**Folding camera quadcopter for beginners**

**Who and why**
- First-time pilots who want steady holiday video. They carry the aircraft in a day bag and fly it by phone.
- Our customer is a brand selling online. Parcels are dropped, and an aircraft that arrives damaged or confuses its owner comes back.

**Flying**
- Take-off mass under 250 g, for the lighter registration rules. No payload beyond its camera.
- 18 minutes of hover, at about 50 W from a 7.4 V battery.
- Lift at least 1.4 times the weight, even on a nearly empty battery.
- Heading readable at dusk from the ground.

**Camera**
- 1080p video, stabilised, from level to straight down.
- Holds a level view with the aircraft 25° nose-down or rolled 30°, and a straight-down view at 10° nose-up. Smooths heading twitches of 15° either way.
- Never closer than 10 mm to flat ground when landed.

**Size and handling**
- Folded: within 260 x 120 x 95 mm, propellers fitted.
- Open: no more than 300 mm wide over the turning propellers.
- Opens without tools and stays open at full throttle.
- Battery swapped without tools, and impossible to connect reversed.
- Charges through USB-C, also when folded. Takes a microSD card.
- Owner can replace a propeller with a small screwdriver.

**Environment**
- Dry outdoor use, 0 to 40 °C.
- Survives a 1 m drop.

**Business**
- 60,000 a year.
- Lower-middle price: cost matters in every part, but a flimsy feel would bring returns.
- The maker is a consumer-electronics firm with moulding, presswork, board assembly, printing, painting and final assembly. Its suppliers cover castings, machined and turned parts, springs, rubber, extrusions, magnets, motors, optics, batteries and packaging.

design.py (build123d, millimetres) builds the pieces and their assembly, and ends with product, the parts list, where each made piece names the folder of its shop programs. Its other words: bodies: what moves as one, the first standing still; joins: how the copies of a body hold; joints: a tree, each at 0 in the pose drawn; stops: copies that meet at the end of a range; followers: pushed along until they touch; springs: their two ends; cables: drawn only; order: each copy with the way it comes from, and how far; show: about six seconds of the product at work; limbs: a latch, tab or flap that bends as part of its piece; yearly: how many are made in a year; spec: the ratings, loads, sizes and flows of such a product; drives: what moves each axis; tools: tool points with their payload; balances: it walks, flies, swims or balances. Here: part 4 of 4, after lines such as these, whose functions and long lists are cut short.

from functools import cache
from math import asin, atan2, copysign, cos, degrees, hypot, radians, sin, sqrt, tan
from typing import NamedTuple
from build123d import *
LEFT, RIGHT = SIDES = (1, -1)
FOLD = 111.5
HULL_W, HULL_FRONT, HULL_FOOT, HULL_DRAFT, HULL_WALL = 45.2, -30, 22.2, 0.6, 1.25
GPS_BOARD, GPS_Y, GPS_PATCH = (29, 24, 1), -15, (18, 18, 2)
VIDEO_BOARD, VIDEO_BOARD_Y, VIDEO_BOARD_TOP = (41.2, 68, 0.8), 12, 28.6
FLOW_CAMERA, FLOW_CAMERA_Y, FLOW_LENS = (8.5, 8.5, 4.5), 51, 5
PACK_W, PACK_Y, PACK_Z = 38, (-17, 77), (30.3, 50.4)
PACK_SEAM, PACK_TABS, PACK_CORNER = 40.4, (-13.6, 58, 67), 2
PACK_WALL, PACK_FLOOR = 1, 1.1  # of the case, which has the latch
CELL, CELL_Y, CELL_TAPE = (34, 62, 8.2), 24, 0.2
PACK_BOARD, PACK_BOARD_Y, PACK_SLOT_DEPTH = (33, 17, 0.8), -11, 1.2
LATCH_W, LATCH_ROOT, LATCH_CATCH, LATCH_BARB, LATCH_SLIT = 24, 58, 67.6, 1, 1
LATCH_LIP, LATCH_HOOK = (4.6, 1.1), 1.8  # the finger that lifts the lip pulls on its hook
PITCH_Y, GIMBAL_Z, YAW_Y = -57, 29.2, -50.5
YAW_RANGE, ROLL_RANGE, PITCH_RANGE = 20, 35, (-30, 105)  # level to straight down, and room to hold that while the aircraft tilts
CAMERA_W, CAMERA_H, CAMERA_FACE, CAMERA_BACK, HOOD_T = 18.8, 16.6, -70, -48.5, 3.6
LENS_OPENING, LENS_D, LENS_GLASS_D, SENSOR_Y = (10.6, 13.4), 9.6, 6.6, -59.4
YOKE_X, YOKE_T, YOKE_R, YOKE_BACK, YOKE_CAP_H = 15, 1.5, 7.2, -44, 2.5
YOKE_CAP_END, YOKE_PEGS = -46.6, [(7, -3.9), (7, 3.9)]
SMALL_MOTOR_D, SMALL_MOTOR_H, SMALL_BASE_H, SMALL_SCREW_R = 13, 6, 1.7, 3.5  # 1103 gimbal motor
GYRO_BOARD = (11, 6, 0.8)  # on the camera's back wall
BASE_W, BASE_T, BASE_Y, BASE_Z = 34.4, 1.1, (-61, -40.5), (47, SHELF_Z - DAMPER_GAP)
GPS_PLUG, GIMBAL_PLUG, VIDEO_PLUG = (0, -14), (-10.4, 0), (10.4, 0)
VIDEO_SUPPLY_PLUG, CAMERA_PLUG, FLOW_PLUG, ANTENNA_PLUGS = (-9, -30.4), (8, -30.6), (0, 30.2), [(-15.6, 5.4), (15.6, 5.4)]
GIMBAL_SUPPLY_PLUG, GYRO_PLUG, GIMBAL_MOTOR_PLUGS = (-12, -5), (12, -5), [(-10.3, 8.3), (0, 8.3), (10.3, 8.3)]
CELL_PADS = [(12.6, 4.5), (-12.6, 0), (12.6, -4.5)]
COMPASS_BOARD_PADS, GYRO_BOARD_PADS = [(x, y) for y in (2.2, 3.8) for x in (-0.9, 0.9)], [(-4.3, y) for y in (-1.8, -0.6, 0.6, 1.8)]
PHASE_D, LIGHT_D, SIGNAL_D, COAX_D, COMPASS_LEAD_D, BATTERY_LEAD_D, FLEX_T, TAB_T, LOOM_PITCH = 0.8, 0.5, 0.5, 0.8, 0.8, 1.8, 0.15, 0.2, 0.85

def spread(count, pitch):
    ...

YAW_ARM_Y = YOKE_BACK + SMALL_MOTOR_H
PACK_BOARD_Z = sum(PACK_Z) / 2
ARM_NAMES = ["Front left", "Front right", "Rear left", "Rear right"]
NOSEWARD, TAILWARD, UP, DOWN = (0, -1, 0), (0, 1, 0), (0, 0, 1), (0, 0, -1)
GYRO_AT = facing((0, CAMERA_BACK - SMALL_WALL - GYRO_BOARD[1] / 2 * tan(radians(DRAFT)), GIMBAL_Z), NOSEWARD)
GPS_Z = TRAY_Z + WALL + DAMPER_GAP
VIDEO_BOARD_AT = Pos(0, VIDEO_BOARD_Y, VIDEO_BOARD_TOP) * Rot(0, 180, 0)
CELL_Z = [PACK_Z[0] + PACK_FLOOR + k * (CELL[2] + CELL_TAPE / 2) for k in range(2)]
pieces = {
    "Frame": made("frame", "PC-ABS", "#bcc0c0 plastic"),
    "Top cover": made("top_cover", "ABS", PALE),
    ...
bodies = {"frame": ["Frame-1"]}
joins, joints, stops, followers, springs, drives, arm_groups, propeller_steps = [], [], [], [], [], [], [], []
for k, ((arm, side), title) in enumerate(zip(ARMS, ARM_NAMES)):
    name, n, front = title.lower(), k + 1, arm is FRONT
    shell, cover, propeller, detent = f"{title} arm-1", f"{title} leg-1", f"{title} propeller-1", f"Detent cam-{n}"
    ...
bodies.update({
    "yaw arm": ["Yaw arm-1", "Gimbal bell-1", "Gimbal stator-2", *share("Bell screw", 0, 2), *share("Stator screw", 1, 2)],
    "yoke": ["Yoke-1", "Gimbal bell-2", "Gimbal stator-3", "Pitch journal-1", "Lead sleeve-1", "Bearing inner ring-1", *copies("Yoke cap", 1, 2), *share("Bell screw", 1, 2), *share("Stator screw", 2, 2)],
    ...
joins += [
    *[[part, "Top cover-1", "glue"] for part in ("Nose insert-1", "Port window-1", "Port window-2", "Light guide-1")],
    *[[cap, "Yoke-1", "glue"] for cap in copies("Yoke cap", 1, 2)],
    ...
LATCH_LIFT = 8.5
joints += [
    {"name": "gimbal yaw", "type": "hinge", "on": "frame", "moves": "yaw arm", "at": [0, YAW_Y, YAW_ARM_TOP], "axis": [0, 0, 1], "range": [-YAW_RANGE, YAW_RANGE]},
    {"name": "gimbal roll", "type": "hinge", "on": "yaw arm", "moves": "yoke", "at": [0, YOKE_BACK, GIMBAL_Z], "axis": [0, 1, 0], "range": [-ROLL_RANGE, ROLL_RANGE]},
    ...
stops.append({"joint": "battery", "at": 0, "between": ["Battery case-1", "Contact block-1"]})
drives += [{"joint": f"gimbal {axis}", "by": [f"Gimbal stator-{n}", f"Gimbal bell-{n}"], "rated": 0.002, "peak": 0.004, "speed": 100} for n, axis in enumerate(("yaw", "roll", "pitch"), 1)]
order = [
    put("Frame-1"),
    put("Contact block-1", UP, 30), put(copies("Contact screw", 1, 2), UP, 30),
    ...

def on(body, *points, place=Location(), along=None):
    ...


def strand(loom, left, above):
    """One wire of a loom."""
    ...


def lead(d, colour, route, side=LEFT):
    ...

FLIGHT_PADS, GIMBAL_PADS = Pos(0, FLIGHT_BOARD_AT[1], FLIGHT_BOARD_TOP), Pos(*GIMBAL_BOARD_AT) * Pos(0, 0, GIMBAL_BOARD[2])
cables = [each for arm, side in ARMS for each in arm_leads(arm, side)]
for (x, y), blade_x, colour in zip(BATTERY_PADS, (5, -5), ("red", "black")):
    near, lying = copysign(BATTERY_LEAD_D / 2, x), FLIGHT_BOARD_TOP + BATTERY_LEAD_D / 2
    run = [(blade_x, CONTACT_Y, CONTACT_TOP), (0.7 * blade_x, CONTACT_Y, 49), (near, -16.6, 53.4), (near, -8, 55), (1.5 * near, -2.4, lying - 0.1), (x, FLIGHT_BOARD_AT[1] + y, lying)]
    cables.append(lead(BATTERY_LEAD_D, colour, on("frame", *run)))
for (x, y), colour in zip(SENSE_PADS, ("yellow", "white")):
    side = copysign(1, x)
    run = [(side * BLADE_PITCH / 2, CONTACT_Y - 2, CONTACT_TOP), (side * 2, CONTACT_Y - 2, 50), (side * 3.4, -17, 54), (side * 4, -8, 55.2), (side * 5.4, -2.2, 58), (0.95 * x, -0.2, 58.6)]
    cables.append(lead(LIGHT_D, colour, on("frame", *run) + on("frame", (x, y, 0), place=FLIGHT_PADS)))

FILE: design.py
for (x, z), cell_z in zip([*CELL_PADS, CELL_PADS[1]], (CELL_Z[1], CELL_Z[1], CELL_Z[0], CELL_Z[0])):
    cables.append(lead(TAB_T, "grey", on("battery", (x, CELL_Y - CELL[1] / 2, cell_z + CELL[2] / 2), (x, PACK_BOARD_Y + PACK_BOARD[2], PACK_BOARD_Z + z))))


def gimbal_plug(k):
    x, y = GIMBAL_MOTOR_PLUGS[k]
    return on("frame", (x, y + 3.8, 0.6), (x, y + 5.6, 0.3), (x, y + 6.8, -3), place=GIMBAL_PADS)


def backward(route):
    return [(body, point, own and -own) for body, point, own in route[::-1]]


def out_of_cap(side):
    """From the pitch axis through a side housing, and behind the yoke."""
    x = YOKE_X + YOKE_T + 0.65
    return on("yoke", *[(side * u, y, GIMBAL_Z) for u, y in ((YOKE_X + 0.9, PITCH_Y - 0.2), (x + 0.05, PITCH_Y + 1.4), (x + 0.05, PITCH_Y + 5), (x, YOKE_CAP_END + 0.6), (x - 1, YOKE_BACK + 1))])


def round_roll(side, y):
    """Half a loose turn round the roll motor, from the yoke to the yaw arm. It is 38 long, and 34 at the most are needed."""
    return on("yoke", (side * 13.5, y, GIMBAL_Z - side * 3), along=(0, 0, -side)) + on("yaw arm", (-side * 11, y, GIMBAL_Z - 3), along=(0, 0, side))


def up_to_plug(side):
    """Behind the yaw motor a lead hangs free along the yaw axis, in an S: it is 23 long, and 22 at the most are needed."""
    return on("yaw arm", (side * 8.6, -35.8, 42.4), along=(0, 1, 0.1))


def ribbon(loom, colours):
    return [lead(SIGNAL_D, colour, strand(loom, left, 0)) for left, colour in zip(spread(len(colours), SIGNAL_D), colours)]


def flat_pair(route):
    """A flat lead, drawn as two layers: power, and signals."""
    return [lead(FLEX_T, colour, strand(route, 0, layer * FLEX_T / 2)) for layer, colour in zip(SIDES, ("brown", "black"))]


def plug(at, ahead, high, place):
    return on("frame", (at[0], at[1] + ahead, high), place=place)


def camera_leads():
    """Sixteen micro-coaxial cores of 0.2, in four bundles: three for the picture, one for the gyro. They are threaded through the journal before their plugs are fitted."""
    loom = on("camera", (-7.4, PITCH_Y, GIMBAL_Z), (-10, PITCH_Y, GIMBAL_Z), along=(-1, 0, 0)) + out_of_cap(RIGHT) + round_roll(RIGHT, -42)
    loom += on("yaw arm", (10.4, -38.6, 23), (8.6, -35.6, 25.4), (6.4, -35.2, 33), (4.6, -35.2, 41))
    sensor = on("camera", (0, SENSOR_Y, GIMBAL_Z - 3), (-3.6, PITCH_Y - 1.5, GIMBAL_Z - 1.4))
    hanging = on("yaw arm", (0.6, -35, 45)) + on("yaw arm", (-3.6, -34.6, 44), along=(-1, 0.2, -0.2)) + on("frame", (-6, -32.2, 25), along=(-1, 0.2, -0.3))  # an S of 22, and 21 at the most are needed
    hanging += on("frame", (-8, HULL_FRONT, 23.4), along=TAILWARD) + plug(CAMERA_PLUG, -2.4, VIDEO_BOARD[2] + 0.8, VIDEO_BOARD_AT)
    corners = [(a * SIGNAL_D / 2, b * SIGNAL_D / 2) for a in SIDES for b in SIDES]
    picture = [lead(SIGNAL_D, "black", sensor + strand(loom + hanging, *corner)) for corner in corners[1:]]
    gyro = on("camera", (*GYRO_BOARD_PADS[1], GYRO_BOARD[2]), (GYRO_BOARD_PADS[1][0] - 2.2, 0, 2.4), place=GYRO_AT) + on("camera", (-6.7, PITCH_Y + 1.6, GIMBAL_Z))
    onward = on("yaw arm", (4.6, -35.2, 44), along=(-0.3, 1, 0.3)) + on("frame", (5.4, -31.6, 63), along=(-0.7, 0, 1)) + on("frame", (7, -34, 67.4), (11, -42, 67.6)) + plug(GYRO_PLUG, 2.4, 1.5, GIMBAL_PADS)
    return [*picture, lead(SIGNAL_D, "grey", gyro + strand(loom, *corners[0])[1:] + onward)]


SERIAL = ("red", "black", "yellow", "white")
cables += [
    *ribbon(on("frame", (0, GPS_Y + GPS_BOARD[1] / 2, GPS_Z + 0.7), (0, 1, GPS_Z + 2), (0, 8, 64.6), (0, 11.4, 63.4)) + plug(GPS_PLUG, 0, 4.2, FLIGHT_PADS), (*SERIAL, "blue")),
    *ribbon(plug(GIMBAL_PLUG, 0, 4.2, FLIGHT_PADS) + on("frame", (-10.4, 25.2, 64), (-10.6, 20, 66.4), (-11.4, -8, 66.4), (-12, -30, 67.6), (-12, -42, 67.6)) + plug(GIMBAL_SUPPLY_PLUG, 2.4, 1.5, GIMBAL_PADS), SERIAL),
    *ribbon(plug(VIDEO_PLUG, 0, 4.2, FLIGHT_PADS) + on("frame", (10.4, 25.2, 64), (10.6, 20, 66.4), (12, -6, 65), (15.4, -20, 63.4), (16.2, -27, 60.4), (16, -28.4, 53), (13.6, -27.6, 46), (12.6, -27, 32), (11.4, -25.6, 27.6))
            + plug(VIDEO_SUPPLY_PLUG, -2.4, VIDEO_BOARD[2] + 1.5, VIDEO_BOARD_AT), (*SERIAL, "orange", "blue")),
    *flat_pair(gimbal_plug(1) + on("frame", (0, -34, 56), (0, -39, 53.5), (0, YAW_Y + SMALL_MOTOR_D / 2 - 0.3, BASE_Z[1] - BASE_T - 0.9))),
    *flat_pair(gimbal_plug(2) + backward(on("yaw arm", (0, YAW_ARM_Y - 0.9, GIMBAL_Z + 6.2), (2.6, -38.5, 38), (7.6, -38.7, 40.6)) + up_to_plug(LEFT))),
    *flat_pair(gimbal_plug(0) + backward(out_of_cap(LEFT) + round_roll(LEFT, -41) + on("yaw arm", (-12.4, -38.6, 28.4), (-12, -36, 29.4), (-9.4, -35.4, 36)) + up_to_plug(RIGHT))),
    *camera_leads(),
    # The downward camera's lead lies in a fold, 45 long, so that it is plugged with the belly lying beside the frame
    *flat_pair(on("frame", (0, FLOW_CAMERA_Y - FLOW_CAMERA[1] / 2, HULL_FOOT + 3), (0, 43, 23.6), (0, 38, 23.2), (0, 28, 23.2), (0, 25, 23.2), (0, 23.4, 24.6), (0, 25, 26), (0, 35, 26.6)) + plug(FLOW_PLUG, -3.8, VIDEO_BOARD[2] + 0.6, VIDEO_BOARD_AT)),
]

ROTORS, FOLDS = ([f"{name.lower()} {kind}" for name in ARM_NAMES] for kind in ("rotor", "fold"))
product = {
    "name": "Folding camera quadcopter",
    "yearly": 60000,
    "pieces": pieces,
    "bodies": bodies,
    "joins": joins,
    "joints": joints,
    "stops": stops,
    "followers": followers,
    "springs": springs,
    "limbs": [{
        "name": "latch", "of": "Battery case-1", "at": [0, LATCH_ROOT, PACK_Z[0] + PACK_FLOOR / 2], "axis": [1, 0, 0], "range": [0, LATCH_LIFT],
        "box": [[-LATCH_W / 2 - 0.3, LATCH_ROOT, PACK_Z[0] - 2], [LATCH_W / 2 + 0.3, PACK_Y[1] + LATCH_LIP[0] + 1, PACK_SEAM]],
    }],
    "drives": drives,
    "tools": [{"on": "Camera hood-1", "at": [0, CAMERA_FACE, GIMBAL_Z], "payload_kg": 0}],
    "balances": True,
    "cables": cables,
    "order": order,
    "show": [
        {"move": {**dict.fromkeys(ROTORS, 720), "gimbal yaw": YAW_RANGE, "gimbal roll": -20, "gimbal pitch": -15}, "seconds": 1, "light": True},
        {"move": {**dict.fromkeys(ROTORS, 1800), "gimbal yaw": -YAW_RANGE, "gimbal roll": 20, "gimbal pitch": 40}, "seconds": 1.2, "steady": True},
        {"move": {**dict.fromkeys(ROTORS, 2880), "gimbal yaw": 0, "gimbal roll": 0, "gimbal pitch": 90}, "seconds": 1.2, "steady": True},
        {"move": {**dict.fromkeys(ROTORS[:2], 3630), **dict.fromkeys(ROTORS[2:], 3627), "gimbal pitch": 0}, "seconds": 1},
        {"move": dict.fromkeys(FOLDS[2:], FOLD), "seconds": 0.8},
        {"move": dict.fromkeys(FOLDS[:2], FOLD), "seconds": 0.8},
    ],
    "spec": {
        "grams": 249, "volts": 7.4, "watts": 50, "run_hours": 0.3,
        "loads": [{"on": f"Motor base-{n}", "newtons": 1.4, "way": list(UP)} for n in (1, 3)],  # full thrust
    },
}
